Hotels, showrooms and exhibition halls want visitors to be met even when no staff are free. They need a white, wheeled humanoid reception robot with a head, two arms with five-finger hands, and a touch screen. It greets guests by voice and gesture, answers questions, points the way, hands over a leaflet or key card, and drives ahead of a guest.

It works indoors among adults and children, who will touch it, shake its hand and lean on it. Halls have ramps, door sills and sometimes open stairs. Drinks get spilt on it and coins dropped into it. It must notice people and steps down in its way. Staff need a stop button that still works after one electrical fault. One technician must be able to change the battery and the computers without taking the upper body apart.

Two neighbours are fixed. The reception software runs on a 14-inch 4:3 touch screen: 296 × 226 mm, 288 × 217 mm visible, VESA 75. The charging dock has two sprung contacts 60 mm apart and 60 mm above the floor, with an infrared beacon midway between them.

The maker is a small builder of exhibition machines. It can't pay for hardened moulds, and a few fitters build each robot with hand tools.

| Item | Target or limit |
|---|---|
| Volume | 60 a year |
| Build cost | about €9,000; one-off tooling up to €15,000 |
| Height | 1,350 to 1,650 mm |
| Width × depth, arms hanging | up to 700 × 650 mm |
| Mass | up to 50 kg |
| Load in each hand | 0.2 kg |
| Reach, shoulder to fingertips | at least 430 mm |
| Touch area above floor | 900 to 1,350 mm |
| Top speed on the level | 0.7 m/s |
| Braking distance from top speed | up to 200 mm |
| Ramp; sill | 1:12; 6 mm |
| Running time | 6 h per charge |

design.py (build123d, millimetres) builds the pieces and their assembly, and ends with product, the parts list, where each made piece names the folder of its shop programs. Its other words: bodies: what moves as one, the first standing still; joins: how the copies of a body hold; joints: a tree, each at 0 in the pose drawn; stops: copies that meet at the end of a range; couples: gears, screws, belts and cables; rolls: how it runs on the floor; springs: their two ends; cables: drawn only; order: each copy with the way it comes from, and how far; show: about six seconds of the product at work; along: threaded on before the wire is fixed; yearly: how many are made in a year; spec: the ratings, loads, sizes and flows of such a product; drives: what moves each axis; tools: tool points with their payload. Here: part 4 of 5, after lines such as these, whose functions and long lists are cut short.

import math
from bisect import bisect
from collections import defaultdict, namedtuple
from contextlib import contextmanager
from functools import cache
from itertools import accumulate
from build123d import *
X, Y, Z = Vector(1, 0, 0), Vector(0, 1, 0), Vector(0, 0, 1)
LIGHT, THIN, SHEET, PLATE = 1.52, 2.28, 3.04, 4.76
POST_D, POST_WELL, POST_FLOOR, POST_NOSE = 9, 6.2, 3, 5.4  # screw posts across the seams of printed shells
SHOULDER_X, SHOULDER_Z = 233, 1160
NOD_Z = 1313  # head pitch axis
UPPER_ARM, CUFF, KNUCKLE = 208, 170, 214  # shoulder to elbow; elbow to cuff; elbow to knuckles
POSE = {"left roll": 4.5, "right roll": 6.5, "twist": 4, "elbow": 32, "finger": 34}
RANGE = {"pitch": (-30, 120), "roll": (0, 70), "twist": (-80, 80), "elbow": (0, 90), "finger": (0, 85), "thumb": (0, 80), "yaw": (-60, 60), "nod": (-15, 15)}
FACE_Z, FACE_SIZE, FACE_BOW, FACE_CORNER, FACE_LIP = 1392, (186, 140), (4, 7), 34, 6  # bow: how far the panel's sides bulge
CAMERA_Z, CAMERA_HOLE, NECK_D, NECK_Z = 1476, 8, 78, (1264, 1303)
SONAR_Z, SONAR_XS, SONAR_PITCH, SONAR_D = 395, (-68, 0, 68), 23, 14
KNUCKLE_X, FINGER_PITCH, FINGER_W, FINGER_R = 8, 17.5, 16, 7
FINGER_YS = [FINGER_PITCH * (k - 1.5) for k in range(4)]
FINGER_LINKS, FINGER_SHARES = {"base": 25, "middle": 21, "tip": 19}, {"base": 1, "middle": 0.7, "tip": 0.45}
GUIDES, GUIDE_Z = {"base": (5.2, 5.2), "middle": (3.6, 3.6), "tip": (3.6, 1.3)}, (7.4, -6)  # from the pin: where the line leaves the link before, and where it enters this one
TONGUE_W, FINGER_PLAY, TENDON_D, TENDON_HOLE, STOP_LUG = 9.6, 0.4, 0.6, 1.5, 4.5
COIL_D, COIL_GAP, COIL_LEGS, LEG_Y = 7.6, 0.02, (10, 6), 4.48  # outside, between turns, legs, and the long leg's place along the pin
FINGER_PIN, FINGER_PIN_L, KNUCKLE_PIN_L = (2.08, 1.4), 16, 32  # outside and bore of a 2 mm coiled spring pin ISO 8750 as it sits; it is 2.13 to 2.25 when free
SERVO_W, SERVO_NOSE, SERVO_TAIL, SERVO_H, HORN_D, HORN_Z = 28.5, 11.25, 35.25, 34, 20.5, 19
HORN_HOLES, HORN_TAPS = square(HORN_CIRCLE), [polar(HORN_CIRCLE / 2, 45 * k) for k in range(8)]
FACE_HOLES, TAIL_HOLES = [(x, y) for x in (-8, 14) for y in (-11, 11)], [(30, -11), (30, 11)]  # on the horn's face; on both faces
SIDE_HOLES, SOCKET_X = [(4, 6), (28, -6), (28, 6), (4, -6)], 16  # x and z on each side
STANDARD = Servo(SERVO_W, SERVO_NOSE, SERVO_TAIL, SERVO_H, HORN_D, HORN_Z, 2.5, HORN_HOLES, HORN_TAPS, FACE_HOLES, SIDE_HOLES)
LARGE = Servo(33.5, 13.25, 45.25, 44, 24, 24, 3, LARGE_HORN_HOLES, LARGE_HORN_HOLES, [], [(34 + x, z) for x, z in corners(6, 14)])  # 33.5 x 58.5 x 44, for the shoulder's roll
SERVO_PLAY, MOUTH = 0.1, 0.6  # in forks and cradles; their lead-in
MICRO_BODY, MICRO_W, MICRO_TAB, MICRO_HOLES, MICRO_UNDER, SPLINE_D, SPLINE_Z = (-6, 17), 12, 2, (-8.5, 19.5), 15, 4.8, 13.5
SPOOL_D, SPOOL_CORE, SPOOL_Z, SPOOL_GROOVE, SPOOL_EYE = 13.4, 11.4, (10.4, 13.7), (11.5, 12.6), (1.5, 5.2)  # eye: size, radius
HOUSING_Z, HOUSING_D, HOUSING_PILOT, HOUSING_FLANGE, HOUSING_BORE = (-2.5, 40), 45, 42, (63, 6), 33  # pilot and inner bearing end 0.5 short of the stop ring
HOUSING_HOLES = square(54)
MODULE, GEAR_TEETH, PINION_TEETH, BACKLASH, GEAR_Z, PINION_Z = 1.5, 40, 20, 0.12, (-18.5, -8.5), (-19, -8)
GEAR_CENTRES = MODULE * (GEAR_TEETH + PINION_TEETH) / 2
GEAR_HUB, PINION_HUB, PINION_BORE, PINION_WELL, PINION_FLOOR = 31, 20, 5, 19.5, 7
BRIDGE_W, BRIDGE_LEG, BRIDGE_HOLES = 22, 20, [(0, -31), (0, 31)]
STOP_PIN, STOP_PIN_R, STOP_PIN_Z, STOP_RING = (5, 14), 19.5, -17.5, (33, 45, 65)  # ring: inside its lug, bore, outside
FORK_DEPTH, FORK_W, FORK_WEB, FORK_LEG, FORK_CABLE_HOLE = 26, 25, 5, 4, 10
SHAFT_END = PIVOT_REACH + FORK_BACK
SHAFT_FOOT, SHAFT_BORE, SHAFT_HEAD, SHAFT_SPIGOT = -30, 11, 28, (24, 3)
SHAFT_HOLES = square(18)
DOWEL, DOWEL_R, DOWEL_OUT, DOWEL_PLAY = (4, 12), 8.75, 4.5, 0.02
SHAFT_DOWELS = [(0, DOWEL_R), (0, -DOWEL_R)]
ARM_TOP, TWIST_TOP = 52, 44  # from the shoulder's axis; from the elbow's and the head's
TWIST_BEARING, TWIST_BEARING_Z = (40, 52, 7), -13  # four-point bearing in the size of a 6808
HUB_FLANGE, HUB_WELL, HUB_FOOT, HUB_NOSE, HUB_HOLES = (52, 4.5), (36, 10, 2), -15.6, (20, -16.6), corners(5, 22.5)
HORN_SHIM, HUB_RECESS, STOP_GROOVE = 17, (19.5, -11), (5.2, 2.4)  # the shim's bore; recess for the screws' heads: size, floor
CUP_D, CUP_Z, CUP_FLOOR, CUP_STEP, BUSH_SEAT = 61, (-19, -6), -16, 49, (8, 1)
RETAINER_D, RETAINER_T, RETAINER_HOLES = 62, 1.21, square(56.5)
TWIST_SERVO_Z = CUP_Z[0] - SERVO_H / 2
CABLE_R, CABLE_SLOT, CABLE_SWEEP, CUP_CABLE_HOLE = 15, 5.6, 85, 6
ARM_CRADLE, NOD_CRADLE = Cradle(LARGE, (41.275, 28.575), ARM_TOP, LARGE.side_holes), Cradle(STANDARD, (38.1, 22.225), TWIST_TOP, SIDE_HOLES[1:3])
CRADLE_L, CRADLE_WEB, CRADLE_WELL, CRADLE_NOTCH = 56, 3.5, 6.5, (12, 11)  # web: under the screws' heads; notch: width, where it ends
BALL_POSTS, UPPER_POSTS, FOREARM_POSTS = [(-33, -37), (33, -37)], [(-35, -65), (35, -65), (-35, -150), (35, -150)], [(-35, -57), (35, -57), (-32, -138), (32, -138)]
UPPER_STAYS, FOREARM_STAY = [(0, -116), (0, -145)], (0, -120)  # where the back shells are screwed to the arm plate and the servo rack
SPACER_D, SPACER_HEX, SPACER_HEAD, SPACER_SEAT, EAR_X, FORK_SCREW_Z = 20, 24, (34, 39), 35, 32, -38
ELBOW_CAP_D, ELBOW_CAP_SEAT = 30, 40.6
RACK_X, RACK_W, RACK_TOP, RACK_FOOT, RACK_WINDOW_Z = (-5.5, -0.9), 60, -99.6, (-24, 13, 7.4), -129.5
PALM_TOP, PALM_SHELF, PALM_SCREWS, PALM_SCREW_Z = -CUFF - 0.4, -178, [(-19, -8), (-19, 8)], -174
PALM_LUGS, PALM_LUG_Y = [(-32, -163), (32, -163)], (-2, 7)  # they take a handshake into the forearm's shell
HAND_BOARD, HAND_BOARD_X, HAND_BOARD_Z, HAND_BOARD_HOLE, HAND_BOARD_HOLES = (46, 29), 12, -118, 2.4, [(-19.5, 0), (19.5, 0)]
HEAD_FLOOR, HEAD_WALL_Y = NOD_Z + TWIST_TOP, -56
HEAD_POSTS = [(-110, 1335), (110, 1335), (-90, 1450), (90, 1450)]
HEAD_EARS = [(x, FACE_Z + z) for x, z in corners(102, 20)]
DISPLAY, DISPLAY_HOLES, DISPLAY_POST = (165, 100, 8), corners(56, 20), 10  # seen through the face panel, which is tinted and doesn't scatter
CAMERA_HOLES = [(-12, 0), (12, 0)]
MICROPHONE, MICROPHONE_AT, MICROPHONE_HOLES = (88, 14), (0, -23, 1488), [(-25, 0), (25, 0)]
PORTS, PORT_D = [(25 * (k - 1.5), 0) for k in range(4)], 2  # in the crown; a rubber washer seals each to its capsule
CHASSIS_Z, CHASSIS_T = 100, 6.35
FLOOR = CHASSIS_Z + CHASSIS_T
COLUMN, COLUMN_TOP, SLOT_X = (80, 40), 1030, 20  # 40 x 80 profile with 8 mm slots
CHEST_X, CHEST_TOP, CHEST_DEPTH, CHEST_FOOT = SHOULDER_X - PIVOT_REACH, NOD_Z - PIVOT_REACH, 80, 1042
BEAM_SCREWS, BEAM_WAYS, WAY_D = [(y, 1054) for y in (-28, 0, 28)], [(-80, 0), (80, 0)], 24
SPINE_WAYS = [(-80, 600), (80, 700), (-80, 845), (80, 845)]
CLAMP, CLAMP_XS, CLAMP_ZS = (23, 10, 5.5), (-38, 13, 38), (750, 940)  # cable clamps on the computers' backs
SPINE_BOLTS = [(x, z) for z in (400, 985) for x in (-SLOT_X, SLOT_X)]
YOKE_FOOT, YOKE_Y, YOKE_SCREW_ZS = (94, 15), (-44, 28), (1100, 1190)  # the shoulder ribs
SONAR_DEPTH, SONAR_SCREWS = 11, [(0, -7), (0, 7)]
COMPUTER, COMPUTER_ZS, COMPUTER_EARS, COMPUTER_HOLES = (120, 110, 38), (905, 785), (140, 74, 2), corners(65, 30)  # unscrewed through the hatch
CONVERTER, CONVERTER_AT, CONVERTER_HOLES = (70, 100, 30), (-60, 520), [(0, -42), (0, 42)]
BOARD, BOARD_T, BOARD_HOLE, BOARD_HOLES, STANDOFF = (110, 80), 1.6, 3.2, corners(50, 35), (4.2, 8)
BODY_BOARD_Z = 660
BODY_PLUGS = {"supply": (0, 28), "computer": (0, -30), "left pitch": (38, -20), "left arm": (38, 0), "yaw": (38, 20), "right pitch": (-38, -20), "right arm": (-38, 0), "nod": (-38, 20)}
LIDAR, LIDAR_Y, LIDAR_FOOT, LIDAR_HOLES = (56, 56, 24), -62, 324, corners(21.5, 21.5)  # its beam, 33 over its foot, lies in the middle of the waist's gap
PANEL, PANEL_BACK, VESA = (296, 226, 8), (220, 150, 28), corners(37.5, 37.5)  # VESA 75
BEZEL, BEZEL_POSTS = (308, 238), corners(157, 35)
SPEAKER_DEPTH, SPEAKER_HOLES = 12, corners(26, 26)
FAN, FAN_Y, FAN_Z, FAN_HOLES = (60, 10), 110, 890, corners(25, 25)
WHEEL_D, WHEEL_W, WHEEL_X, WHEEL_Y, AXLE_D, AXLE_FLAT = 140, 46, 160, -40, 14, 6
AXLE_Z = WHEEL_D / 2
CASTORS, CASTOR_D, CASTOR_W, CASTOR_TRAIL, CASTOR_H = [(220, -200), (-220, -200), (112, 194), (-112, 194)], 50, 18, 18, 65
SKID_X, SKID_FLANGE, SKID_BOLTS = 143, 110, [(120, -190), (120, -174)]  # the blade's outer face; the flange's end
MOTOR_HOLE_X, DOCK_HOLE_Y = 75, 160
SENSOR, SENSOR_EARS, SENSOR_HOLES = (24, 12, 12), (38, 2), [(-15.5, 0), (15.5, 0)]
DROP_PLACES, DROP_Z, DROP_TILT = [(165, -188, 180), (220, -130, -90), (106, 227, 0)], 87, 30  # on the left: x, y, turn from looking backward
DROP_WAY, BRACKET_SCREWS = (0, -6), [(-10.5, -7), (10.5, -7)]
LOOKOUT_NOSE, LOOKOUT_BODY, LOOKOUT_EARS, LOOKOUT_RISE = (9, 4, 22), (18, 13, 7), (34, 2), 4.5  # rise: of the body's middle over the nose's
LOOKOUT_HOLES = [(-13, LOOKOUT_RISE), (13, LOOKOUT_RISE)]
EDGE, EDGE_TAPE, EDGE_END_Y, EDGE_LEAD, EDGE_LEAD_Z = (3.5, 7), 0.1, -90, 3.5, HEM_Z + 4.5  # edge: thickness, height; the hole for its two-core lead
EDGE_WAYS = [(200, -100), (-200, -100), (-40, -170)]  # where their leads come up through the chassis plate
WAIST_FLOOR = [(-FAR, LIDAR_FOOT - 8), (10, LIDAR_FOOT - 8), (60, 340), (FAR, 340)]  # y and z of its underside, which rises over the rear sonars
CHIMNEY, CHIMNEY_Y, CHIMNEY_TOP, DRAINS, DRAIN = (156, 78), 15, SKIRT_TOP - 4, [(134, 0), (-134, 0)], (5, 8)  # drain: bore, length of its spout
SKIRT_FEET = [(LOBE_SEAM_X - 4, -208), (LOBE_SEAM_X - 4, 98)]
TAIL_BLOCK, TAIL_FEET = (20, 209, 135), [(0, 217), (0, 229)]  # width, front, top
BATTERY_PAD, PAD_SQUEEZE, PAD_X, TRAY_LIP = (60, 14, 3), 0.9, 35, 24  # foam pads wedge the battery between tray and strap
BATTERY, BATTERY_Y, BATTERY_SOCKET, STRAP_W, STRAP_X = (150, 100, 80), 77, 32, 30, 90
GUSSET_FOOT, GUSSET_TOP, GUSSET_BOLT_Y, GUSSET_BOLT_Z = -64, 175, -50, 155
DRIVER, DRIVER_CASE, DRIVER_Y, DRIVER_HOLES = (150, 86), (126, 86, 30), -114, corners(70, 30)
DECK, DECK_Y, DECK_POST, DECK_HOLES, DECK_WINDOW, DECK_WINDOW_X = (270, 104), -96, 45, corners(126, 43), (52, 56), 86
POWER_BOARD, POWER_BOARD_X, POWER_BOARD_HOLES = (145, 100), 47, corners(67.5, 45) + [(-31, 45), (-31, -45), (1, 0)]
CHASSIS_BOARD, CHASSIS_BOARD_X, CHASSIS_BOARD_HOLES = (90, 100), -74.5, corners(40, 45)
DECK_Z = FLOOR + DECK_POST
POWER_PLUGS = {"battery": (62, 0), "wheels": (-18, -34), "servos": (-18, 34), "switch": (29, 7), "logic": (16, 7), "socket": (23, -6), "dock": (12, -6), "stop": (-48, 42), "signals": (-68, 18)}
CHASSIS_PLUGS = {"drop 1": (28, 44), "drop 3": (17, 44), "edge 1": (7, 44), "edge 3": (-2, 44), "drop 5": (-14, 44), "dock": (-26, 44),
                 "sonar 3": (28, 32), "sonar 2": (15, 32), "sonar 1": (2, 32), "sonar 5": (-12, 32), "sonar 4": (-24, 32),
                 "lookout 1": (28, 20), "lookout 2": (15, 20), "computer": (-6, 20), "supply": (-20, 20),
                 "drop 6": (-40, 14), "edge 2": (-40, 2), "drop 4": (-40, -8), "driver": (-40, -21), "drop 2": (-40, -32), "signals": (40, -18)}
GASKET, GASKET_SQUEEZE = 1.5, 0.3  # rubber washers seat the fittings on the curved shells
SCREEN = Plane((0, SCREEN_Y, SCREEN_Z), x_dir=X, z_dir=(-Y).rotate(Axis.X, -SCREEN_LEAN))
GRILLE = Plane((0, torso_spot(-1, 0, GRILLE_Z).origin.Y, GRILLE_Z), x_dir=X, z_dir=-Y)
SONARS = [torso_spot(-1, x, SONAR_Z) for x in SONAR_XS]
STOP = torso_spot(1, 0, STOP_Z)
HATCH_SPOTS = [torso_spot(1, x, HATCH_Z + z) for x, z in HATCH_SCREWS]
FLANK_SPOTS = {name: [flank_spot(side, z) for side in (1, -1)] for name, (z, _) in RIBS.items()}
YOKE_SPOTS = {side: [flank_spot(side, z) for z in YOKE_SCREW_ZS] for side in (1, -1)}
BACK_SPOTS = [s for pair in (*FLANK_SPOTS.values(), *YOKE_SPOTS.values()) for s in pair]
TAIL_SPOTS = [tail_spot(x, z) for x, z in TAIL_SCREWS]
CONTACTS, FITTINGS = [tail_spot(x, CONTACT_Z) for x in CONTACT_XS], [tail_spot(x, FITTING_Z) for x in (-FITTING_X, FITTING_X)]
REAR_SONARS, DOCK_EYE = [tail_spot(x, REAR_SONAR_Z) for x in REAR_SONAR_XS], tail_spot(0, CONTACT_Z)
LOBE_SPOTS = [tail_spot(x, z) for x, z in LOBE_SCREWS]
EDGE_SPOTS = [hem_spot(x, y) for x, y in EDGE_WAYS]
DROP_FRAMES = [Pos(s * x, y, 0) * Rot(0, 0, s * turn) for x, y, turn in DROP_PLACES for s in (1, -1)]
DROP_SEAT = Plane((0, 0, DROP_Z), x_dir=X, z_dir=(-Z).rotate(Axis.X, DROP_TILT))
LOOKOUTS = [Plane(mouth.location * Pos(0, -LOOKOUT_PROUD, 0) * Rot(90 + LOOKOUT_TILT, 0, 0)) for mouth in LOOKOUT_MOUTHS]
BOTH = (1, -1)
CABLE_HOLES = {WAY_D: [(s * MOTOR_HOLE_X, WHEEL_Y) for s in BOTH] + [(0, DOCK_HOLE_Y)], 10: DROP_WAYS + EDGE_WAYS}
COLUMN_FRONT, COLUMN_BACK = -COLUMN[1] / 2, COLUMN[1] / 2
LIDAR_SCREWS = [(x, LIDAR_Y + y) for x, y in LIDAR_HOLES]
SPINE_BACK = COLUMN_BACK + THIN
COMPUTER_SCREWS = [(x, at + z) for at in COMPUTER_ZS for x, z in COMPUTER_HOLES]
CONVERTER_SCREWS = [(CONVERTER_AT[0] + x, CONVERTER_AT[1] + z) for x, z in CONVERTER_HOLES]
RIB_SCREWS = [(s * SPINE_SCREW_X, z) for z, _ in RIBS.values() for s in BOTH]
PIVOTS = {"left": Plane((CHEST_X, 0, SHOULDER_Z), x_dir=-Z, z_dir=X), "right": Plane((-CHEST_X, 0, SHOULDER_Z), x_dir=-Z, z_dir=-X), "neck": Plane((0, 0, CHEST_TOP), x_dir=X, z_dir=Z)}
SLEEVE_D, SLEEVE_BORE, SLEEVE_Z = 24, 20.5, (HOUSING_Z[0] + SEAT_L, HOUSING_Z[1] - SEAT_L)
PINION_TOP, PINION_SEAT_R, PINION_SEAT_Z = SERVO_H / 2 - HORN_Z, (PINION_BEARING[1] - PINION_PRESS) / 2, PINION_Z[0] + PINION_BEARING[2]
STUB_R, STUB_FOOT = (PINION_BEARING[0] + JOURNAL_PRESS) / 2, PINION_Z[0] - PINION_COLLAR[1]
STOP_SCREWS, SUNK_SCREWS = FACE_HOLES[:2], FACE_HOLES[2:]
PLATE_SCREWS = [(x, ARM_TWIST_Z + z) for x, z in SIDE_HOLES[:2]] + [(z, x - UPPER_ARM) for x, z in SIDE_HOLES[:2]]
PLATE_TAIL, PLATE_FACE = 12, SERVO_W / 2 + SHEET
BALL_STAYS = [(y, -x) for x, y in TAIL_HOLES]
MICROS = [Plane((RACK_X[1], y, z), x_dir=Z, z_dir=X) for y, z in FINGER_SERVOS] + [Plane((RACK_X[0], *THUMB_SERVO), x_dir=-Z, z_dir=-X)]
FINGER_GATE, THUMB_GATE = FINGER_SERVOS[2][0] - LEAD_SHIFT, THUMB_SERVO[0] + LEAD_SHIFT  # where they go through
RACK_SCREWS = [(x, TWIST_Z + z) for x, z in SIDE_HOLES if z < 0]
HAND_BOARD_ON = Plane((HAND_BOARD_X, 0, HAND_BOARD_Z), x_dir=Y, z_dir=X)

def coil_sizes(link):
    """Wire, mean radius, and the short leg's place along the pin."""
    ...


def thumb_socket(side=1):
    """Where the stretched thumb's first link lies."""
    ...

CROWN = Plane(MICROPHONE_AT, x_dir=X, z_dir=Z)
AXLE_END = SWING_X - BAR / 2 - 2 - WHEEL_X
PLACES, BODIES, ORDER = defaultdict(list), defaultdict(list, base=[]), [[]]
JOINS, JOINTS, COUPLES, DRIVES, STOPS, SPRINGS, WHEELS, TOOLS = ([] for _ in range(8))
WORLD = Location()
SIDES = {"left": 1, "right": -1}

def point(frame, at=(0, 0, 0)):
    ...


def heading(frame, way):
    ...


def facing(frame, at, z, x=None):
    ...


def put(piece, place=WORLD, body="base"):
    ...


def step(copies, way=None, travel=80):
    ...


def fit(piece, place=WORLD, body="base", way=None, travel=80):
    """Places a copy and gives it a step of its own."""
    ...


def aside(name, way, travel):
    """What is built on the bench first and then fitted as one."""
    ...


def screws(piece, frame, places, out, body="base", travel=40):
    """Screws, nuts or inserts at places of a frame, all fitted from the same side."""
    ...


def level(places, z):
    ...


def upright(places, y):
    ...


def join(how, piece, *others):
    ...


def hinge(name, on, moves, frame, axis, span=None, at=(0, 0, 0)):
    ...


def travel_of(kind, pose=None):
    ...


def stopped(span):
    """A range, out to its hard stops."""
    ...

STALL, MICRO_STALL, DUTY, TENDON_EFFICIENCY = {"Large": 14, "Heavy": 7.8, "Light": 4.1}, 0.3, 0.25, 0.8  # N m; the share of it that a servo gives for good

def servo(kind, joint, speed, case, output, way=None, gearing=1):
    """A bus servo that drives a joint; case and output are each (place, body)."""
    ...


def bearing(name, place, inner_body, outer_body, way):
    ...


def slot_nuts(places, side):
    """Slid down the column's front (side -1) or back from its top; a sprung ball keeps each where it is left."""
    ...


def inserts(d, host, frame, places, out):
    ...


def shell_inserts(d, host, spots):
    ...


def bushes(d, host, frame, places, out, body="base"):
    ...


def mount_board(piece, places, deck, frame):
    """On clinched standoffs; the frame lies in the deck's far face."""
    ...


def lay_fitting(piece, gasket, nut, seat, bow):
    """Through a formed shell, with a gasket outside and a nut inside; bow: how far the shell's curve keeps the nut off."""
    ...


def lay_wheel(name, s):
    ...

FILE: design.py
def lay_base():
    plate = fit("Chassis plate")
    for d, places in CABLE_HOLES.items():
        bushes(d, plate, WORLD, level(places, FLOOR), Z)
    for n, frame in enumerate(DROP_FRAMES, 1):
        with aside(f"drop sensor {n}", -Z, 110):
            fit("Sensor bracket", frame)
            fit("Drop sensor", place := frame * DROP_SEAT.location, way=heading(place, Z), travel=20)
            screws("Tapping screw 2.9x9.5", place, level(SENSOR_HOLES, SENSOR_EARS[1]), Z)
        screws("Tapping screw 2.9x16", frame, level(BRACKET_SCREWS, FLOOR), Z)
    for n, (x, y) in enumerate(CASTORS, 1):
        place, fork, wheel = Pos(x, y, 0), f"castor {n}", f"castor {n} wheel"
        fit("Castor post", place, way=-Z)
        screws("Screw M8x20", place, [(0, 0, FLOOR)], Z)
        parts = [put("Castor plate", place), put("Castor fork", place, fork), put("Castor wheel", place, wheel)]
        step(parts, -Z)
        hinge(fork, "base", fork, place, Z, at=(0, 0, CASTOR_H - 9))
        hinge(wheel, fork, wheel, place, X, at=(0, CASTOR_TRAIL, CASTOR_D / 2))
        WHEELS.append([wheel, parts[2]])
    for name, s in SIDES.items():
        lay_wheel(name, s)
        fit(f"{name.title()} skid", way=-Z)
        screws("Screw M6x12", WORLD, [(s * x, y, CHASSIS_Z - PLATE) for x, y in SKID_BOLTS], -Z, travel=100)
    fit("Column", way=Z)
    screws("Screw M8x20", WORLD, [(s * SLOT_X, 0, CHASSIS_Z) for s in BOTH], -Z)
    gusset_bolts = [(s * SLOT_X, GUSSET_BOLT_Z) for s in BOTH]
    slot_nuts(gusset_bolts, -1)
    slot_nuts(SPINE_BOLTS, 1)
    fit("Gusset", way=-Y)
    screws("Screw M6x12", WORLD, [(s * SLOT_X, GUSSET_BOLT_Y, FLOOR + PLATE) for s in BOTH], Z)
    screws("Screw M6x12", WORLD, upright(gusset_bolts, COLUMN_FRONT - PLATE), -Y)
    fit("Battery tray", Pos(0, BATTERY_Y, FLOOR), way=Z)
    with aside("battery", Z, 80):
        battery = fit("Battery", place := Pos(0, BATTERY_Y, FLOOR + LIGHT))
        for s in BOTH:
            for at, out, along in (((s * PAD_X, 0, BATTERY[2]), Z, X), ((s * BATTERY[0] / 2, 0, BATTERY[2] / 2), s * X, Z), ((0, s * BATTERY[1] / 2, BATTERY_PAD[1]), s * Y, X)):
                join("glue", battery, fit("Battery pad", facing(place, at, out, along), way=out, travel=20))
    fit("Battery strap", place, way=Z, travel=100)
    screws("Screw M5x8", WORLD, [(s * STRAP_X, BATTERY_Y, FLOOR + 2 * LIGHT) for s in BOTH], Z)
    fit("Wheel driver", place := Pos(0, DRIVER_Y, FLOOR), way=Z)
    screws("Screw M4x8", place, level(DRIVER_HOLES, 3), Z)
    screws("Deck post", Pos(0, DECK_Y, FLOOR), level(DECK_HOLES, 0), Z)
    with aside("base deck", Z, 80):
        deck = fit("Base deck", place := Pos(0, DECK_Y, DECK_Z))
        mount_board("Power board", POWER_BOARD_HOLES, deck, place * Pos(POWER_BOARD_X, 0, 0))
        mount_board("Chassis board", CHASSIS_BOARD_HOLES, deck, place * Pos(CHASSIS_BOARD_X, 0, 0))
    screws("Screw M4x8", place, level(DECK_HOLES, THIN), Z)
    with aside("skirt", Z, 1050):
        skirt = fit("Skirt")
        with aside("waist deck", -Z, 360):
            tray = fit("Waist deck")
            fit("Lidar", Pos(0, LIDAR_Y, LIDAR_FOOT), way=Z)
            screws("Screw M3x12", WORLD, level(LIDAR_SCREWS, WAIST_FLOOR[0][1]), -Z)
        join("glue", skirt, tray, fit("Front contact edge", way=-Y))
        for name, s in SIDES.items():
            with aside(f"{name} skirt rib", -Z, 250):
                rib_ = fit(f"{name.title()} skirt rib")
                inserts(5, rib_, WORLD, [(s * x, y, FLOOR) for x, y in SKIRT_FEET], -Z)
                shell_inserts(4, rib_, [screw for screw in TAIL_SPOTS[:2] + LOBE_SPOTS if s * screw.origin.X > 0])
            join("glue", skirt, rib_)
    with aside("tail block", Z, 40):
        block = fit("Tail block")
        inserts(5, block, WORLD, level(TAIL_FEET, FLOOR), -Z)
        shell_inserts(4, block, TAIL_SPOTS[2:])
    screws("Screw M5x12", WORLD, level([(s * x, y) for s in BOTH for x, y in SKIRT_FEET] + TAIL_FEET, CHASSIS_Z), -Z, travel=110)


def lay_base_covers():
    """They go on last, and come off with the rest of the robot standing."""
    for name, s in SIDES.items():
        with aside(f"{name} lobe", Z, 250):
            join("glue", fit(f"{name.title()} lobe ledge"), lobe := fit(f"{name.title()} lobe", way=Z, travel=120))
            join("glue", lobe, fit(f"{name.title()} contact edge", way=(s * X - Y).normalized()))
    with aside("tail", Y, 280):
        fit("Skirt tail")
        for contact, bow in zip(CONTACTS, (0.3, 0.15)):
            lay_fitting("Dock contact", "Gasket 6", "Lock nut M6", contact, bow)
        for piece, fitting, bow in zip(("Main switch", "Charging socket", "Rear sonar", "Rear sonar", "Dock receiver"), [*FITTINGS, *REAR_SONARS, DOCK_EYE], (0.3, 0.1, 0.35, 0.35, 0.5)):
            lay_fitting(piece, "Gasket 16", "Panel nut M16", fitting, bow)
    for screw in TAIL_SPOTS + LOBE_SPOTS:
        screws("Gasket 4", screw.location, [(0, 0, -GASKET_SQUEEZE)], Z)
        screws("Button screw M4x10", screw.location, [(0, 0, GASKET - GASKET_SQUEEZE)], Z)


def lay_pivot(name, joint, body, kind, axis, span):
    """Housing, bearings, hollow shaft, spur pair and servo."""
    frame, pinion = PIVOTS[name].location, f"{name} pinion"
    out, inward = heading(frame, Z), heading(frame, -Z)
    with aside(f"{name} pivot", out, 60):
        housing = fit("Pivot housing", frame)
        rings = [bearing("Pivot bearing", frame * Pos(0, 0, SLEEVE_Z[1]), body, "base", out)]
        with aside(f"{name} shaft", out, 80):
            shaft = fit("Pivot shaft", frame, body)
            join("press", shaft, *screws("Fork dowel", frame, level(SHAFT_DOWELS, SHAFT_END + DOWEL_OUT - DOWEL[1]), Z, body, 15))
        fit("Bearing sleeve", frame, body, inward)
        rings.append(bearing("Pivot bearing", frame * Pos(0, 0, HOUSING_Z[0]), body, "base", inward))
    join("press", housing, *(outer for _, outer in rings))
    join("press", shaft, *(inner for inner, _ in rings))
    fit("Key", frame, body, heading(frame, X), 15)
    stop = fit("Neck stop" if name == "neck" else "Shoulder stop", frame * Pos(0, 0, -SHEET - THIN) * Rot(0, 0, -sum(span) if axis.Z < 0 else 0), way=inward, travel=40)
    screws("Button screw M4x10", frame, level(HOUSING_HOLES, -SHEET - THIN), -Z)
    with aside(f"{name} gear", inward, 40):
        join("press", gear := fit("Gear", frame, body), pin := fit("Stop pin", frame * Pos(-STOP_PIN_R, 0, STOP_PIN_Z), body, out, 20))
    screws("Shaft nut", frame, [(0, 0, GEAR_Z[0])], -Z, body, 25)
    centre = frame * Pos(GEAR_CENTRES, 0, 0)
    meshed = centre * Rot(0, 0, 180 / PINION_TEETH)
    servo(kind, joint, 60, (centre * Pos(0, 0, SERVO_H / 2) * Rot(180, 0, 0), "base"), (meshed * Pos(0, 0, SERVO_H / 2) * Rot(180, 0, 0), pinion), out, 0.95 * GEAR_TEETH / PINION_TEETH)
    screws("Screw M2.5x6", centre, level(FACE_HOLES, -SHEET), -Z)
    small = fit("Pinion", meshed, pinion, inward, 40)
    screws("Screw M2.5x10", meshed, level(HORN_HOLES, PINION_TOP - PINION_FLOOR), -Z, pinion)
    with aside(f"{name} stub", inward, 20):
        stub = fit("Pinion stub", centre)
        inner, outer = bearing("Pinion bearing", centre * Pos(0, 0, PINION_Z[0]), "base", pinion, out)
    join("press", stub, inner)
    join("press", small, outer)
    fit("Pinion bridge", centre, way=inward, travel=30)
    screws("Screw M5x8", centre, [(0, 0, STUB_FOOT - THIN)], -Z, travel=20)
    screws("Screw M4x12", centre, level(BRIDGE_HOLES, -SHEET - THIN), -Z, travel=30)
    screws("Lock nut M4", centre, level(BRIDGE_HOLES, 0), Z, travel=20)
    hinge(joint, "base", body, frame, axis, stopped(span), (0, 0, HOUSING_Z[1] / 2))
    STOPS.extend({"joint": joint, "at": end, "between": [pin, stop]} for end in stopped(span))
    hinge(pinion, "base", pinion, centre, axis, at=(0, 0, SERVO_H / 2))
    COUPLES.append({"follows": pinion, "drive": joint, "ratio": -GEAR_TEETH / PINION_TEETH, "between": [small, gear]})


def lay_frame():
    bushes(WAY_D, fit("Shoulder beam", way=Z), WORLD, level(BEAM_WAYS, COLUMN_TOP + PLATE), Z)
    screws("Screw M8x20", WORLD, [(s * SLOT_X, 0, COLUMN_TOP + PLATE) for s in BOTH], Z)
    with aside("spine", Y, 100):
        deck = fit("Spine deck")
        join("press", deck, *screws("Clinch nut M4", WORLD, upright(COMPUTER_SCREWS, COLUMN_BACK), -Y, travel=15))
        bushes(WAY_D, deck, WORLD, upright(SPINE_WAYS, SPINE_BACK), Y)
        step(computers := [put("Computer", facing(WORLD, (0, SPINE_BACK, z), Y, X)) for z in COMPUTER_ZS], Y)
        screws("Screw M4x8", WORLD, upright(COMPUTER_SCREWS, SPINE_BACK + COMPUTER_EARS[2]), Y)
        for host, z in zip(computers[::-1], CLAMP_ZS):
            step(clamps := [put("Cable clamp", facing(WORLD, (x, SPINE_BACK + COMPUTER[2], z), Y, X)) for x in CLAMP_XS], Y)
            join("glue", host, *clamps)
        fit("Logic converter", facing(WORLD, (CONVERTER_AT[0], SPINE_BACK, CONVERTER_AT[1]), Y, X), way=Y)
        screws("Screw M4x8", WORLD, upright(CONVERTER_SCREWS, COLUMN_BACK), -Y)
        mount_board("Body board", BOARD_HOLES, deck, facing(WORLD, (0, COLUMN_BACK, BODY_BOARD_Z), Y, X))
    screws("Screw M6x12", WORLD, upright(SPINE_BOLTS, SPINE_BACK), Y)
    with aside("chest", Z, 80):
        fit("Chest frame")
        lay_pivot("neck", "head yaw", "neck", "Light", Z, RANGE["yaw"])
        for name, s in SIDES.items():
            lay_pivot(name, f"{name} shoulder pitch", f"{name} shoulder", "Heavy", -s * Z, RANGE["pitch"])
    for s in BOTH:
        screws("Screw M4x8", WORLD, [(s * CHEST_X, y, z) for y, z in BEAM_SCREWS], s * X)


def lay_torso_front():
    with aside("torso front", -Y, 250):
        shell = fit("Torso front")
        for name, flanks in FLANK_SPOTS.items():
            with aside(f"{name.lower()} rib", Y, 220):
                shell_inserts(4, rib_ := fit(f"{name} rib"), flanks)
            join("glue", shell, rib_)
        join("glue", shell, fit("Screen bezel", way=Y, travel=200), fit("Grille", way=Y, travel=200))
        for name, s in SIDES.items():
            with aside(f"{name} shoulder rib", Y, 100):
                shell_inserts(4, rib_ := fit(f"{name.title()} shoulder rib"), YOKE_SPOTS[s])
                inserts(4, rib_, WORLD, [(s * YOKE_FOOT[0], YOKE_FOOT[1], CHEST_TOP)], -Z)
            join("glue", shell, rib_)
        fit("Speaker", GRILLE.location, way=Y, travel=200)
        screws("Tapping screw 2.2x6.5", GRILLE.location, level(SPEAKER_HOLES, -SPEAKER_DEPTH - 2), -Z)
        for sonar in SONARS:
            fit("Sonar", sonar.location, way=-sonar.z_dir, travel=50)
            screws("Tapping screw 2.2x6.5", sonar.location, level(SONAR_SCREWS, -SONAR_DEPTH - BOARD_T), -Z)
        for sensor in LOOKOUTS:
            fit("Lookout", sensor.location, way=-sensor.z_dir, travel=30)
            screws("Tapping screw 2.9x9.5", sensor.location, level(LOOKOUT_HOLES, -LOOKOUT_NOSE[2] - LOOKOUT_EARS[1]), -Z)
        fit("Touch screen", SCREEN.location, way=-SCREEN.z_dir, travel=60)
        fit("Screen bar", place := SCREEN.location * Pos(0, 0, -PANEL_BACK[2] - THIN), way=-SCREEN.z_dir, travel=120)
        screws("Screw M4x8", place, level(VESA, 0), -Z)
        screws("Tapping screw 4.2x13", place, level(BEZEL_POSTS, 0), -Z)
    screws("Screw M4x8", WORLD, [(s * YOKE_FOOT[0], YOKE_FOOT[1], CHEST_TOP - SHEET) for s in BOTH], -Z)
    screws("Collared tapping screw 4.2x13", WORLD, upright(RIB_SCREWS, SPINE_BACK), Y)


def lay_torso_back():
    with aside("torso back", Y, 200):
        shell = fit("Torso back")
        with aside("hatch frame", -Y, 160):
            shell_inserts(3, frame := fit("Hatch frame"), HATCH_SPOTS)
        join("glue", shell, frame)
        lay_fitting("Stop button", "Gasket 22", "Panel nut M22", STOP, 0.12)
    for flank in BACK_SPOTS:
        screws("Collared button screw M4x10", flank.location, [(0, 0, 0)], Z, travel=12)
    with aside("hatch", Y, 60):
        fit("Hatch")
        fit("Fan", place := facing(WORLD, (0, FAN_Y, FAN_Z), -Y, X), way=-Y)
        screws("Tapping screw 2.9x16", place, level(FAN_HOLES, FAN[1]), Z)
    for screw in HATCH_SPOTS:
        screws("Button screw M3x8", screw.location, [(0, 0, 0)], Z)


def lay_fork(piece, frame, body, cover):
    """On the dowels in the end of a pivot shaft, over the visor or the neck."""
    fit(cover, frame, body, heading(frame, X), 60)
    bushes(FORK_CABLE_HOLE, fit(piece, frame, body, heading(frame, X), 80), frame, [(-FORK_DEPTH, 0, 0)], X, body)
    screws("Screw M3x12", frame, [(-FORK_DEPTH, y, z) for y, z in SHAFT_HOLES], X, body, 50)


def cradle_servo(kind, size, joint, speed, case, output):
    """Seats a servo in its cradle; case and output are each (frame, body)."""
    servo(kind, joint, speed, *((facing(frame, (0, 0, 0), -Y, -Z), body) for frame, body in (case, output)), heading(case[0], Z))
    for s in BOTH:
        screws(f"Screw M{size.servo.screw}x8", case[0], [(s * size.bar[0] / 2, y, -x) for x, y in size.screws], s * X, case[1])


def fork_screws(size, frame, body):
    for s in BOTH:
        screws(f"Screw M{size.screw}x8", frame, upright(size.horn_holes, s * (size.horn_z + SERVO_PLAY / 2 + FORK_LEG)), s * Y, body)


def lay_twist(kind, joint, drop, above, below, axis, span):
    """Servo, cup, thin bearing and hub; above and below are each (frame, body)."""
    (top, upper), (foot, lower) = ((frame * Pos(0, 0, -drop), body) for frame, body in (above, below))
    up = heading(top, Z)
    servo(kind, joint, 90, (foot * Pos(0, 0, TWIST_SERVO_Z), lower), (top * Pos(0, 0, TWIST_SERVO_Z), upper))
    cup = fit("Twist cup", foot, lower, up, 30)
    screws("Sunk screw M2.5x6", foot, level(SUNK_SCREWS, CUP_FLOOR), Z, lower)
    heads = screws("Screw M2.5x6", foot, level(STOP_SCREWS, CUP_FLOOR), Z, lower)
    bushes(CUP_CABLE_HOLE, cup, foot, [(-CABLE_R, 0, CUP_FLOOR - BUSH_SEAT[1])], Z, lower)
    fit("Horn shim", top, upper, up, 20)
    with aside(f"{joint} hub", up, 30):
        inner, outer = bearing("Twist bearing", top * Pos(0, 0, TWIST_BEARING_Z), upper, lower, None)
        fit("Bearing retainer", foot * Pos(0, 0, CUP_Z[1]), lower, up, 20)
        hub = fit("Twist hub", top, upper, up, 30)
        fit("Spiral ring", top * Pos(0, 0, TWIST_BEARING_Z), upper, heading(top, -Z), 15)
        join("glue", hub, fit("Edge strip", top, upper, up, 20))
    screws("Screw M2x8", foot, level(RETAINER_HOLES, CUP_Z[1] + RETAINER_T), Z, lower)
    screws("Screw M2.5x10", top, level(HORN_TAPS, HUB_RECESS[1]), Z, upper)
    join("press", cup, outer)
    join("press", hub, inner)
    hinge(joint, upper, lower, top, axis, stopped(span), (0, 0, -10))
    STOPS.extend({"joint": joint, "at": end, "between": [head, hub]} for end, head in zip(stopped(span), heads[::-round(axis.Z)]))


def arm_frames(s):
    shoulder = Pos(s * SHOULDER_X, 0, SHOULDER_Z)
    ball = shoulder * Rot(0, -s * POSE["left roll" if s > 0 else "right roll"], 0)
    upper = ball * Rot(0, 0, -s * POSE["twist"])
    return shoulder, ball, upper, upper * Pos(0, 0, -UPPER_ARM) * Rot(-POSE["elbow"], 0, 0)


def outward(frame, s):
    """The frame with its x away from the torso."""
    return frame * Rot(0, 0, 90 - 90 * s)


FINGERS = ("index", "middle", "ring", "little", "thumb")


def finger_links(name, finger):
    """Kind, body and frame of each link of a finger."""
    s = SIDES[name]
    forearm = arm_frames(s)[3]
    if finger == "thumb":
        frame, links = forearm * thumb_socket(s), ("base", "tip")
    else:
        frame, links = outward(forearm * Pos(s * KNUCKLE_X, FINGER_YS[FINGERS.index(finger)], -KNUCKLE), s), FINGER_LINKS
    out = []
    for link in links:
        frame = frame * Rot(0, POSE["finger"] * FINGER_SHARES[link], 0)
        out.append((link, f"{name} {finger} {link}", frame))
        frame = frame * Pos(0, 0, -FINGER_LINKS[link])
    return out


def winding(links, angle):
    """Turn of the spool for each turn of the knuckle, over the finger's whole range."""
    def span(link, turn):
        before, own = (Vector(-x, 0, z) for x, z in zip(GUIDES[link], GUIDE_Z))
        return (before - own.rotate(Axis.Y, turn * FINGER_SHARES[link])).length
    return round(sum(span(link, 0) - span(link, angle) for link, *_ in links) / ((SPOOL_CORE + TENDON_D) / 2) / math.radians(angle), 2)


def lay_link(link, body, place, parent):
    """A finger link with its spring laid in from the side."""
    copy = fit(f"Finger {link}", place, body)
    spring = fit(f"{link.title()} spring", place, body, heading(place, Y), 12)
    before = place * Rot(0, -POSE["finger"] * FINGER_SHARES[link], 0)
    _, r, short_y = coil_sizes(link)
    SPRINGS.append({"copy": spring, "from": [parent, point(before, (r, LEG_Y, COIL_LEGS[0]))], "to": [body, point(place, (r, short_y, -COIL_LEGS[1]))]})
    return copy


def lay_finger(name, finger):
    """Each link goes in along the one before it, so that its spring's long leg finds its hole."""
    links, joint, hand = finger_links(name, finger), f"{name} {finger}", f"{name} forearm"
    kind = "thumb" if finger == "thumb" else "finger"
    span, root = travel_of(kind, "finger"), links[0][2]
    with aside(joint, heading(root * Rot(0, -POSE["finger"], 0), -Z), 40):
        holder = lay_link(*links[0], hand)
        for (_, parent, before), (link, body, place) in zip(links, links[1:]):
            with aside(body, heading(before, -Z), 25):
                copy = lay_link(link, body, place, parent)
            join("press", holder, fit("Finger pin", facing(place, (0, -FINGER_PIN_L / 2, 0), Y), parent, heading(place, Y), 20))
            hinge(body, parent, body, place, Y, [end * FINGER_SHARES[link] for end in span])
            COUPLES.append({"follows": body, "drive": joint, "ratio": FINGER_SHARES[link], "cable": True})
            holder = copy
    hinge(joint, hand, links[0][1], root, Y, span)
    COUPLES.append({"follows": f"{joint} spool", "drive": joint, "ratio": winding(links, RANGE[kind][1]), "cable": True})


def micro_frames(name):
    """The micro servo of each finger; the front one drives the index on both hands."""
    s = SIDES[name]
    return dict(zip(FINGERS, (outward(arm_frames(s)[3], s) * micro.location for micro in MICROS[:4][::s] + MICROS[4:])))

def lay_forearm(name, s):
    frame, elbow, body = arm_frames(s)[3], f"{name} elbow", f"{name} forearm"
    inside = outward(frame, s)
    with aside(f"{name} wrist", None, 0):
        lay_twist("Light", f"{name} wrist", TWIST_TOP, (inside, elbow), (inside, body), -s * Z, RANGE["twist"])
    with aside(f"{name} rack", heading(frame, -Z), 60):
        fit("Servo rack", inside, body)
        for finger in ("index", "little", "middle", "ring", "thumb"):  # the outer ones first
            micro = micro_frames(name)[finger]
            spool, out, y = f"{name} {finger} spool", heading(micro, Z), (inside.inverse() * micro).position.Y
            gate = THUMB_GATE if finger == "thumb" else math.copysign(FINGER_GATE, y)
            parts = [put("Micro servo case", micro, body), put("Micro servo output", micro, spool)]
            ORDER[-1].append({"put": parts, "path": [heading(inside, (gate - y) * Y), heading(micro, 40 * Z)]})
            screws("Tapping screw 2.2x6.5", micro, [(x, 0, MICRO_TAB) for x in MICRO_HOLES], Z, body)
            fit("Spool", micro, spool, out, 20)
            screws("Horn screw", micro, [(0, 0, SPOOL_Z[1])], Z, spool, 20)
            hinge(spool, body, spool, micro, Z, at=(0, 0, 7))
            stall = MICRO_STALL * TENDON_EFFICIENCY * GUIDES["base"][0] / ((SPOOL_CORE + TENDON_D) / 2)
            DRIVES.append({"joint": f"{name} {finger}", "by": parts, "rated": round(stall * DUTY, 2), "peak": round(stall, 2), "speed": 85, "brake": False})
        fit("Hand board", place := inside * HAND_BOARD_ON.location, body, heading(inside, X), 40)
        screws("Tapping screw 2.2x6.5", place, level(HAND_BOARD_HOLES, BOARD_T), Z, body)
    for k in BOTH:
        screws("Screw M2.5x6", inside, upright(RACK_SCREWS, k * (SERVO_W / 2 + 3)), k * Y, body)
    fit(f"{name.title()} forearm front", frame, body, heading(frame, -Y))
    palm = fit(f"{name.title()} palm", frame, body, heading(frame, -Z))
    screws("Tapping screw 2.9x9.5", inside, level(PALM_SCREWS, PALM_SCREW_Z), -Z, body)
    for finger in FINGERS:
        lay_finger(name, finger)
    root = frame * thumb_socket(s)
    join("press", palm, fit("Finger pin", facing(root, (0, -FINGER_PIN_L / 2, 0), Y), body, heading(root, s * Y), 30),
         *screws("Knuckle pin", frame, [(s * KNUCKLE_X, 1.5, -KNUCKLE)], Y, body), *screws("Knuckle pin", frame, [(s * KNUCKLE_X, -1.5, -KNUCKLE)], -Y, body))
    fit("Elbow fork", frame, elbow, heading(frame, Z), 40)
    screws("Screw M3x10", frame, level(HUB_HOLES, FORK_SCREW_Z), Z, elbow, 80)
    fit("Forearm back", frame, body, heading(frame, Y))
    for places, seat in ((FOREARM_POSTS, 0), ([FOREARM_STAY], RACK_W / 2), (PALM_LUGS, PALM_LUG_Y[1])):
        screws("Tapping screw 2.9x9.5", frame, upright(places, seat + POST_FLOOR), Y, body, 50)
    TOOLS.append({"on": palm, "at": point(inside, (-15, 0, -200)), "payload_kg": 0.2})


def lay_arm(name, s):
    shoulder, ball, upper, forearm = arm_frames(s)
    bodies = {link: f"{name} {link}" for link in ("shoulder", "ball", "upper arm", "elbow")}
    lay_fork("Fork", outward(shoulder, s), bodies["shoulder"], "Visor")
    with aside(f"{name} arm", s * X, 100):
        inside = outward(upper, s)
        lay_twist("Heavy", f"{name} arm twist", ARM_TOP, (outward(ball, s), bodies["ball"]), (inside, bodies["upper arm"]), -s * Z, travel_of("twist"))
        fit("Cradle", outward(ball, s), bodies["ball"], heading(ball, Z), 30)
        screws("Screw M3x8", ball, level(HUB_HOLES, CRADLE_WEB - ARM_TOP), Z, bodies["ball"])
        cradle_servo("Large", ARM_CRADLE, f"{name} shoulder roll", 60, (outward(ball, s), bodies["ball"]), (outward(shoulder, s), bodies["shoulder"]))
        for k in BOTH:
            fit("Arm plate", facing(inside, (0, k * SERVO_W / 2 + (k > 0) * SHEET, 0), -Y, X), bodies["upper arm"], heading(inside, k * Y), 40)
            screws("Screw M2.5x6", inside, upright(PLATE_SCREWS[:2], k * PLATE_FACE), k * Y, bodies["upper arm"])
        servo("Heavy", f"{name} elbow", 90, (facing(inside, (0, 0, -UPPER_ARM), -X, Z), bodies["upper arm"]), (facing(outward(forearm, s), (0, 0, 0), -X, Z), bodies["elbow"]), heading(upper, -Z))
        for k in BOTH:
            screws("Screw M2.5x6", inside, upright(PLATE_SCREWS[2:], k * PLATE_FACE), k * Y, bodies["upper arm"])
        fit("Upper arm back", upper, bodies["upper arm"], heading(upper, Y))
        screws("Screw M3x6", upper, upright(UPPER_STAYS, PLATE_FACE + POST_FLOOR), Y, bodies["upper arm"])
        fit("Upper arm front", upper, bodies["upper arm"], heading(upper, -Y))
        screws("Tapping screw 2.9x9.5", upper, upright(UPPER_POSTS, POST_FLOOR), Y, bodies["upper arm"], 50)
        with aside(f"{name} forearm", heading(forearm, -Z), 100):
            lay_forearm(name, s)
        for k in BOTH:
            ear, out = facing(forearm, (0, 0, 0), k * X, Z), heading(forearm, k * X)
            fit("Elbow spacer", ear, bodies["elbow"], out, 30)
            screws("Screw M2.5x20", ear, level(HORN_HOLES, SPACER_SEAT), Z, bodies["elbow"])
            fit("Elbow cap", ear, bodies["elbow"], out, 15)
            screws("Screw M3x6", ear, [(0, 0, ELBOW_CAP_SEAT)], Z, bodies["elbow"])
    fork_screws(LARGE, outward(shoulder, s), bodies["shoulder"])
    fit(f"{name.title()} shoulder back", ball, bodies["ball"], Y, 150)
    screws("Screw M2.5x6", ball, upright(BALL_STAYS, LARGE.h / 2 + POST_FLOOR), Y, bodies["ball"])
    fit(f"{name.title()} shoulder front", ball, bodies["ball"], -Y, 150)
    screws("Tapping screw 2.9x9.5", ball, upright(BALL_POSTS, POST_FLOOR), Y, bodies["ball"])
    hinge(f"{name} shoulder roll", bodies["shoulder"], bodies["ball"], shoulder, -s * Y, travel_of("roll", f"{name} roll"))
    hinge(f"{name} elbow", bodies["upper arm"], bodies["elbow"], forearm, -X, travel_of("elbow"))


NECK_FORK, HEAD_CRADLE = facing(WORLD, (0, 0, NOD_Z), Y, Z), facing(WORLD, (0, 0, NOD_Z), -Z, Y)


def lay_head():
    lay_fork("Neck fork", NECK_FORK, "neck", "Neck")
    with aside("head frame", Z, 80):
        fit("Head frame", body="head")
        fit("Head cradle", HEAD_CRADLE, "head", -Z)
        screws("Screw M3x10", HEAD_CRADLE, level(HUB_HOLES, CRADLE_WEB - TWIST_TOP), Z, "head")
        screws("Lock nut M3", HEAD_CRADLE, level(HUB_HOLES, -TWIST_TOP - THIN), -Z, "head")
        cradle_servo("Light", NOD_CRADLE, "head pitch", 45, (HEAD_CRADLE, "head"), (HEAD_CRADLE, "neck"))
        with aside("face display", -Y, 60):
            fit("Face display", place := facing(WORLD, (0, HEAD_WALL_Y - DISPLAY_POST, FACE_Z), -Y, X), "head")
            screws("Display post", place, level(DISPLAY_HOLES, 0), -Z, "head")
        screws("Screw M3x6", place, level(DISPLAY_HOLES, -DISPLAY_POST - THIN), -Z, "head")
        fit("Camera", place := facing(WORLD, (0, HEAD_WALL_Y, CAMERA_Z), -Y, X), "head", -Y)
        screws("Screw M2.5x6", place, level(CAMERA_HOLES, -THIN), -Z, "head")
    fork_screws(STANDARD, HEAD_CRADLE, "neck")
    with aside("face", -Y, 150):
        join("glue", fit("Head front", body="head"), fit("Face panel", body="head", way=-Y))
        screws("Gasket 4", CROWN.location, level(PORTS, GASKET), -Z, "head", 15)
        fit("Microphone array", CROWN.location, "head", -Z, 30)
        screws("Tapping screw 2.2x6.5", CROWN.location, level(MICROPHONE_HOLES, -BOARD_T), -Z, "head")
    screws("Tapping screw 2.9x9.5", WORLD, upright(HEAD_EARS, HEAD_WALL_Y + THIN), Y, "head", 80)
    fit("Head back", body="head", way=Y, travel=150)
    screws("Tapping screw 2.9x9.5", WORLD, upright(HEAD_POSTS, POST_FLOOR), Y, "head", 100)
    hinge("head pitch", "neck", "head", WORLD, X, RANGE["nod"], (0, 0, NOD_Z))


lay_base()
lay_frame()
lay_torso_front()
lay_torso_back()
for arm_name, arm_side in SIDES.items():
    lay_arm(arm_name, arm_side)
lay_head()
lay_base_covers()


# ================================================================ Cables and tendons
BATTERY_D, MAINS_D, MOTOR_D, SIGNALS_D, SUPPLY_D, BUS_D, SENSOR_D, CORE_D, RIBBON_D = 10, 7, 6, 5, 4.2, 3.2, 3, 1.4, 1.2
CABLES = []
# Each is one jacketed cable with all its cores, unless it is a twin; a servo's flat three-core lead is given by its thickness.
# Plugs aren't drawn, and their housings go on after a cable is threaded through a joint


def on(frame, *places, body="base"):
    return [(body, Vector(point(frame, at))) for at in places]


def via(*places):
    return on(WORLD, *places)


def cable(d, stops, finish="black rubber"):
    """Runs straight from stop to stop, and takes each corner in a bend of a little over three diameters."""
    spots = [p for _, p in stops]
    ways = [(b - a).normalized() for a, b in zip(spots, spots[1:])]
    through = [(*stops[0], ways[0])]
    for (body, corner), before, after in zip(stops[1:], ways, ways[1:]):
        turn, radius = math.radians(before.get_angle(after)), 3.2 * d
        reach = radius * math.tan(turn / 2)
        if turn > 0.5:
            through.append((body, corner - before * reach, before))
        through.append((body, corner + (after - before).normalized() * radius * (1 / math.cos(turn / 2) - 1) if turn > 0.01 else corner, (before + after).normalized()))
        if turn > 0.5:
            through.append((body, corner + after * reach, after))
    through.append((*stops[-1], ways[-1]))
    CABLES.append({"d": d, "finish": finish, "through": [[body, [round(v, 2) for v in p], [round(v, 3) for v in way]] for body, p, way in through]})


def twin(stops, across):
    """A red and a black core, side by side."""
    for s, colour in zip(BOTH, ("red", "black")):
        cable(CORE_D, [(body, p + across * s * (CORE_D + 0.1) / 2) for body, p in stops], f"{colour} rubber")


def plug(board, plugs, name, rise):
    """From a board's socket straight up."""
    return on(PLACES[board][0], (*plugs[name], BOARD_T + 1), (*plugs[name], rise))


def port(piece, copy, size, side, y, reach):
    """From a socket in a cased unit's side straight out."""
    return on(PLACES[piece][copy], (side * (size[0] / 2 - 2), y, size[2] / 2), (side * (size[0] / 2 + reach), y, size[2] / 2))


def bus_socket(case, side, body, reach=12, size=STANDARD):
    return on(case, (SOCKET_X, side * (size.w / 2 - 2), 0), (SOCKET_X, side * (size.w / 2 + reach), 0), body=body)


def power(name, rise):
    return plug("Power board", POWER_PLUGS, name, rise)[::-1]


def chassis(name, rise):
    return plug("Chassis board", CHASSIS_PLUGS, name, rise)[::-1]


def upper(name, rise):
    return plug("Body board", BODY_PLUGS, name, rise)


def computer(copy, side, y, reach):
    return port("Computer", copy, COMPUTER, side, y, reach)


def converter(side, y, reach):
    return port("Logic converter", 0, CONVERTER, side, y, reach)


def driver(side, y, reach):
    return port("Wheel driver", 0, DRIVER_CASE, side, y, reach)


CLAMP_Y = SPINE_BACK + COMPUTER[2] + CLAMP[2] / 2


def clamped(x):
    """Up through both cable clamps."""
    return via(*((x, CLAMP_Y, z + step) for z, steps in zip(CLAMP_ZS, ((-30, -10, 10), (-10, 10, 30))) for step in steps))


def up_the_back(name, x, over=0):
    """From a bus socket of the body board, and over the sockets above it."""
    rise = CLAMP_Y - COLUMN_BACK - STANDOFF[1] + over
    return upper(name, rise) + (via((x, CLAMP_Y + over, BODY_BOARD_Z + 35)) if over else []) + clamped(x)


def chimney(x, y):
    """Down through the waist deck."""
    return via((x, y, CHIMNEY_TOP + 18), (x, y, WAIST_FLOOR[0][1] - 8))


def wire_power():
    switch, socket = (on(fitting.location, (0, 0, -24), (0, 0, -42)) for fitting in FITTINGS)
    cable(BATTERY_D, port("Battery", 0, BATTERY, 1, BATTERY_SOCKET, 36) + via((104, 20, 212)) + power("battery", 50), "red rubber")
    cable(SUPPLY_D, switch + via((-16, 146, 124), (-16, 142, 222), (72, 40, 226)) + power("switch", 68), "red rubber")
    cable(SUPPLY_D, socket + via((18, 146, 124), (18, 142, 204), (66, 36, 204)) + power("socket", 46))
    for s, contact in zip((-1, 1), CONTACTS):
        cable(SENSOR_D, on(contact.location, (0, 0, -14), (0, 0, -27)) + via((s * 20, 252, 90), (s * 4, DOCK_HOLE_Y, 90), (s * 4, DOCK_HOLE_Y, 196), (47 + s * 2, 26, 196), (49 + s * 2, -76, 197))
              + [(body, p + s * 2 * X) for body, p in power("dock", 38)], "red rubber" if s > 0 else "black rubber")
    cable(MAINS_D, driver(1, -12, 92) + via((153, -126, 200)) + power("wheels", 42), "red rubber")
    cable(MAINS_D, upper("supply", 32) + via((2, 60, 590), (2, 40, 420)) + chimney(48, 40) + via((50, -26, 262)) + power("servos", 70), "red rubber")
    cable(SUPPLY_D, converter(1, 30, 16) + via((-9, 58, 400)) + chimney(64, 46) + via((66, -30, 275)) + power("logic", 84), "red rubber")
    cable(BUS_D, on(STOP.location, (0, 0, -44), (0, 0, -58)) + clamped(CLAMP_XS[1])[::-1] + via((16, 68, 680), (20, 62, 440)) + chimney(44, 27) + via((44, -26, 280)) + power("stop", 100))
    cable(SIGNALS_D, chassis("signals", 26)[::-1] + power("signals", 26))
    for name, s in SIDES.items():
        axle = on(WORLD, (s * (WHEEL_X + AXLE_END + 4), WHEEL_Y, AXLE_Z), body=f"{name} swing arm")
        cable(MOTOR_D, axle + via((s * MOTOR_HOLE_X, WHEEL_Y, AXLE_Z), (s * MOTOR_HOLE_X, WHEEL_Y, 120)) + driver(s, 12, 24)[::-1])


def wire_sensors():
    """What comes down from the torso crosses the lidar's plane in the column's shadow."""
    def under_deck(name, z):
        x = CHASSIS_BOARD_X + CHASSIS_PLUGS[name][0]
        return [(x, -32, z), (x, -32, 184)]

    down = lambda x, y, z: via((x, -45, z), (x, y, z)) + chimney(x, y)[1:] + via((x, -36, 280 - 2 * y))
    cable(SENSOR_D, driver(-1, -12, 85) + via((-148, -122, 184)) + chassis("driver", 24))
    lanes = [[(105, -166, 145), *under_deck("drop 1", 145)], [(-152, -150, 180)], [(190, -124, 128), (118, -118, 141), (-20, -110, 141), *under_deck("drop 3", 141)], [(-160, -112, 184)],
             [(122, 135, 126), (122, 60, 160), (118, 20, 228), (80, 30, 242), (-60, 34, 242)], [(-118, 135, 126), (-112, 60, 182)]]
    for n, (frame, lane) in enumerate(zip(DROP_FRAMES, lanes), 1):
        cable(SENSOR_D, on(frame, (0, 0, DROP_Z), (*DROP_WAY, CHASSIS_Z - 2.6), (*DROP_WAY, FLOOR + 11)) + via(*lane) + chassis(f"drop {n}", 24))
    lanes = [[(186, -114, 146), (118, -112, 148), (-20, -118, 148), *under_deck("edge 1", 148)], [(-166, -96, 180)], [(-70, -130, 141), *under_deck("edge 3", 141)]]
    for n, (hem, way, lane) in enumerate(zip(EDGE_SPOTS, EDGE_WAYS, lanes), 1):
        cable(SENSOR_D, on(hem.location, (0, 0, EDGE_TAPE), (0, 0, -12), (0, 52, -14)) + via((*way, CHASSIS_Z - 10), (*way, FLOOR + 34)) + via(*lane) + chassis(f"edge {n}", 24))
    for n, sensor, lane in zip((1, 2), LOOKOUTS, (-47, -60)):
        back = -LOOKOUT_NOSE[2] - LOOKOUT_BODY[2]
        cable(SENSOR_D, on(sensor.location, (0, LOOKOUT_RISE, back), (0, LOOKOUT_RISE, back - 14)) + down(lane, 2, 379) + chassis(f"lookout {n}", 60))
    for n, sonar in enumerate(SONARS, 1):
        cable(SENSOR_D, on(sonar.location, (0, 0, -SONAR_DEPTH - 7), (0, 0, -40)) + down(9 * n - 74, 10, SONAR_Z + 5 * n) + chassis(f"sonar {n}", 50))
    for n, sonar, lane in zip((4, 5), REAR_SONARS, (-100, -88)):
        cable(SENSOR_D, on(sonar.location, (0, 0, -24), (0, 0, -40)) + via((lane, 50, 270)) + chassis(f"sonar {n}", 46))
    cable(SENSOR_D, on(DOCK_EYE.location, (0, 0, -24), (0, 0, -42)) + via((0, DOCK_HOLE_Y - 6, 78), (0, DOCK_HOLE_Y - 6, 175), (-60, 150, 198), (-102, 20, 198)) + chassis("dock", 28))
    cable(SENSOR_D, converter(-1, 30, 14) + via((-98, 46, 440)) + chimney(-70, 34) + via((-80, -30, 268)) + chassis("supply", 70))
    cable(BUS_D, computer(1, -1, 40, 24) + via((-84, 62, 620), (-78, 62, 440)) + chimney(-62, 44) + via((-73, -30, 256)) + chassis("computer", 64))


def wire_torso():
    screen = lambda s: on(SCREEN.location, (s * 70, -102, -18.5), (s * 70, 2 - PANEL_BACK[1] / 2, -18.5))
    cable(BUS_D, port("Lidar", 0, LIDAR, 1, 0, 30) + via((58, -36, CHIMNEY_TOP + 2.2), (60, 8, CHIMNEY_TOP + 2.2), (80, -8, 700), (80, 41, 700)) + computer(1, 1, 40, 20)[::-1])
    cable(SUPPLY_D, converter(-1, 0, 26) + via((-118, 42, 620)) + computer(1, -1, 20, 42)[::-1])
    cable(SUPPLY_D, converter(-1, -30, 16) + via((-110, 52, 720)) + computer(0, -1, 40, 38)[::-1])
    cable(SUPPLY_D, converter(1, -30, 15) + via((-10, 37, 600), (-80, 37, 600), (-80, -20, 600), (-70, -90, 940)) + screen(-1))
    cable(SUPPLY_D, computer(0, 1, 20, 24) + via((84, 42, 845), (84, -20, 845), (70, -90, 940)) + screen(1))
    twin(computer(0, -1, 20, 20) + via((-80, 34, 845), (-80, -20, 845)) + on(GRILLE.location, (0, 0, -70), (0, 0, -SPEAKER_DEPTH - 26)), Z - X)
    cable(BUS_D, computer(0, 1, 40, 12) + computer(1, 1, -40, 12)[::-1])
    cable(BUS_D, computer(1, 1, 20, 32) + via((92, 56, 715)) + upper("computer", 28)[::-1])
    twin(converter(1, 0, 9) + via((-16, 84, 540), (-16, FAN_Y - FAN[1] / 2, 820), (-16, FAN_Y - FAN[1] / 2, FAN_Z - FAN[0] / 2)), X - Y + Z)


def pivot_case(name):
    return PIVOTS[name].location * Pos(GEAR_CENTRES, 0, SERVO_H / 2)


def wire_head():
    cable(BUS_D, up_the_back("yaw", CLAMP_XS[2], 8) + via((38, 82, 1100)) + bus_socket(pivot_case("neck"), 1, "base", 40)[::-1])

    def through_neck(x, y):
        """Up the hollow shaft, and out past the nose of the nodding servo."""
        side = math.copysign(1, y)
        return via((3 * x, 2 * y, 1130), (x, y, CHEST_TOP + SHAFT_FOOT - 8), (x, y, CHEST_TOP)) + on(WORLD, (x, y, NOD_Z - 40), (x, y, NOD_Z - 19.5), (3 * x, side * 27, NOD_Z - 14), body="neck")

    in_head = lambda *places: on(WORLD, *places, body="head")
    cable(BUS_D, up_the_back("nod", CLAMP_XS[0], 8) + via((-38, 82, 1060), (-24, -6, 1085)) + through_neck(-1.7, -1.7) + bus_socket(facing(HEAD_CRADLE, (0, 0, 0), -Y, -Z), -1, "head", 13)[::-1])
    cable(BUS_D, computer(0, 1, -20, 26) + via((86, 41, 1005), (84, 0, 1020), (84, 0, 1065)) + through_neck(1.7, -1.7)
          + in_head((42, -32, NOD_Z + 30), (42, -30, 1420)) + on(CROWN.location, (5, 0, -30), (5, 0, -5), body="head"))
    cable(BUS_D, computer(0, 1, -40, 16) + via((76, 41, 1005), (76, 0, 1020), (76, 0, 1060)) + through_neck(1.7, 1.7) + in_head((8, 30, NOD_Z + 30), (8, 26, FACE_Z), (8, HEAD_WALL_Y - DISPLAY_POST, FACE_Z)))
    cable(BUS_D, computer(0, -1, -40, 20) + via((-80, 41, 1005), (-80, 0, 1020), (-80, 0, 1060)) + through_neck(-1.7, 1.7)
          + in_head((-8, 30, NOD_Z + 30), (-8, 26, 1430), (0, -25, CAMERA_Z), (0, HEAD_WALL_Y, CAMERA_Z)))


def through_twist(frame, z, body, side):
    """Down from the slot of a twist hub, through the hole in its cup, and in a slack loop into the servo at z under them."""
    case = frame * Pos(0, 0, z)
    return on(case, (-CABLE_R, 0, SERVO_H / 2), (-CABLE_R, 0, -19), (-CABLE_R - 2, side * 26, -19), body=body) + bus_socket(case, side, body)[::-1]
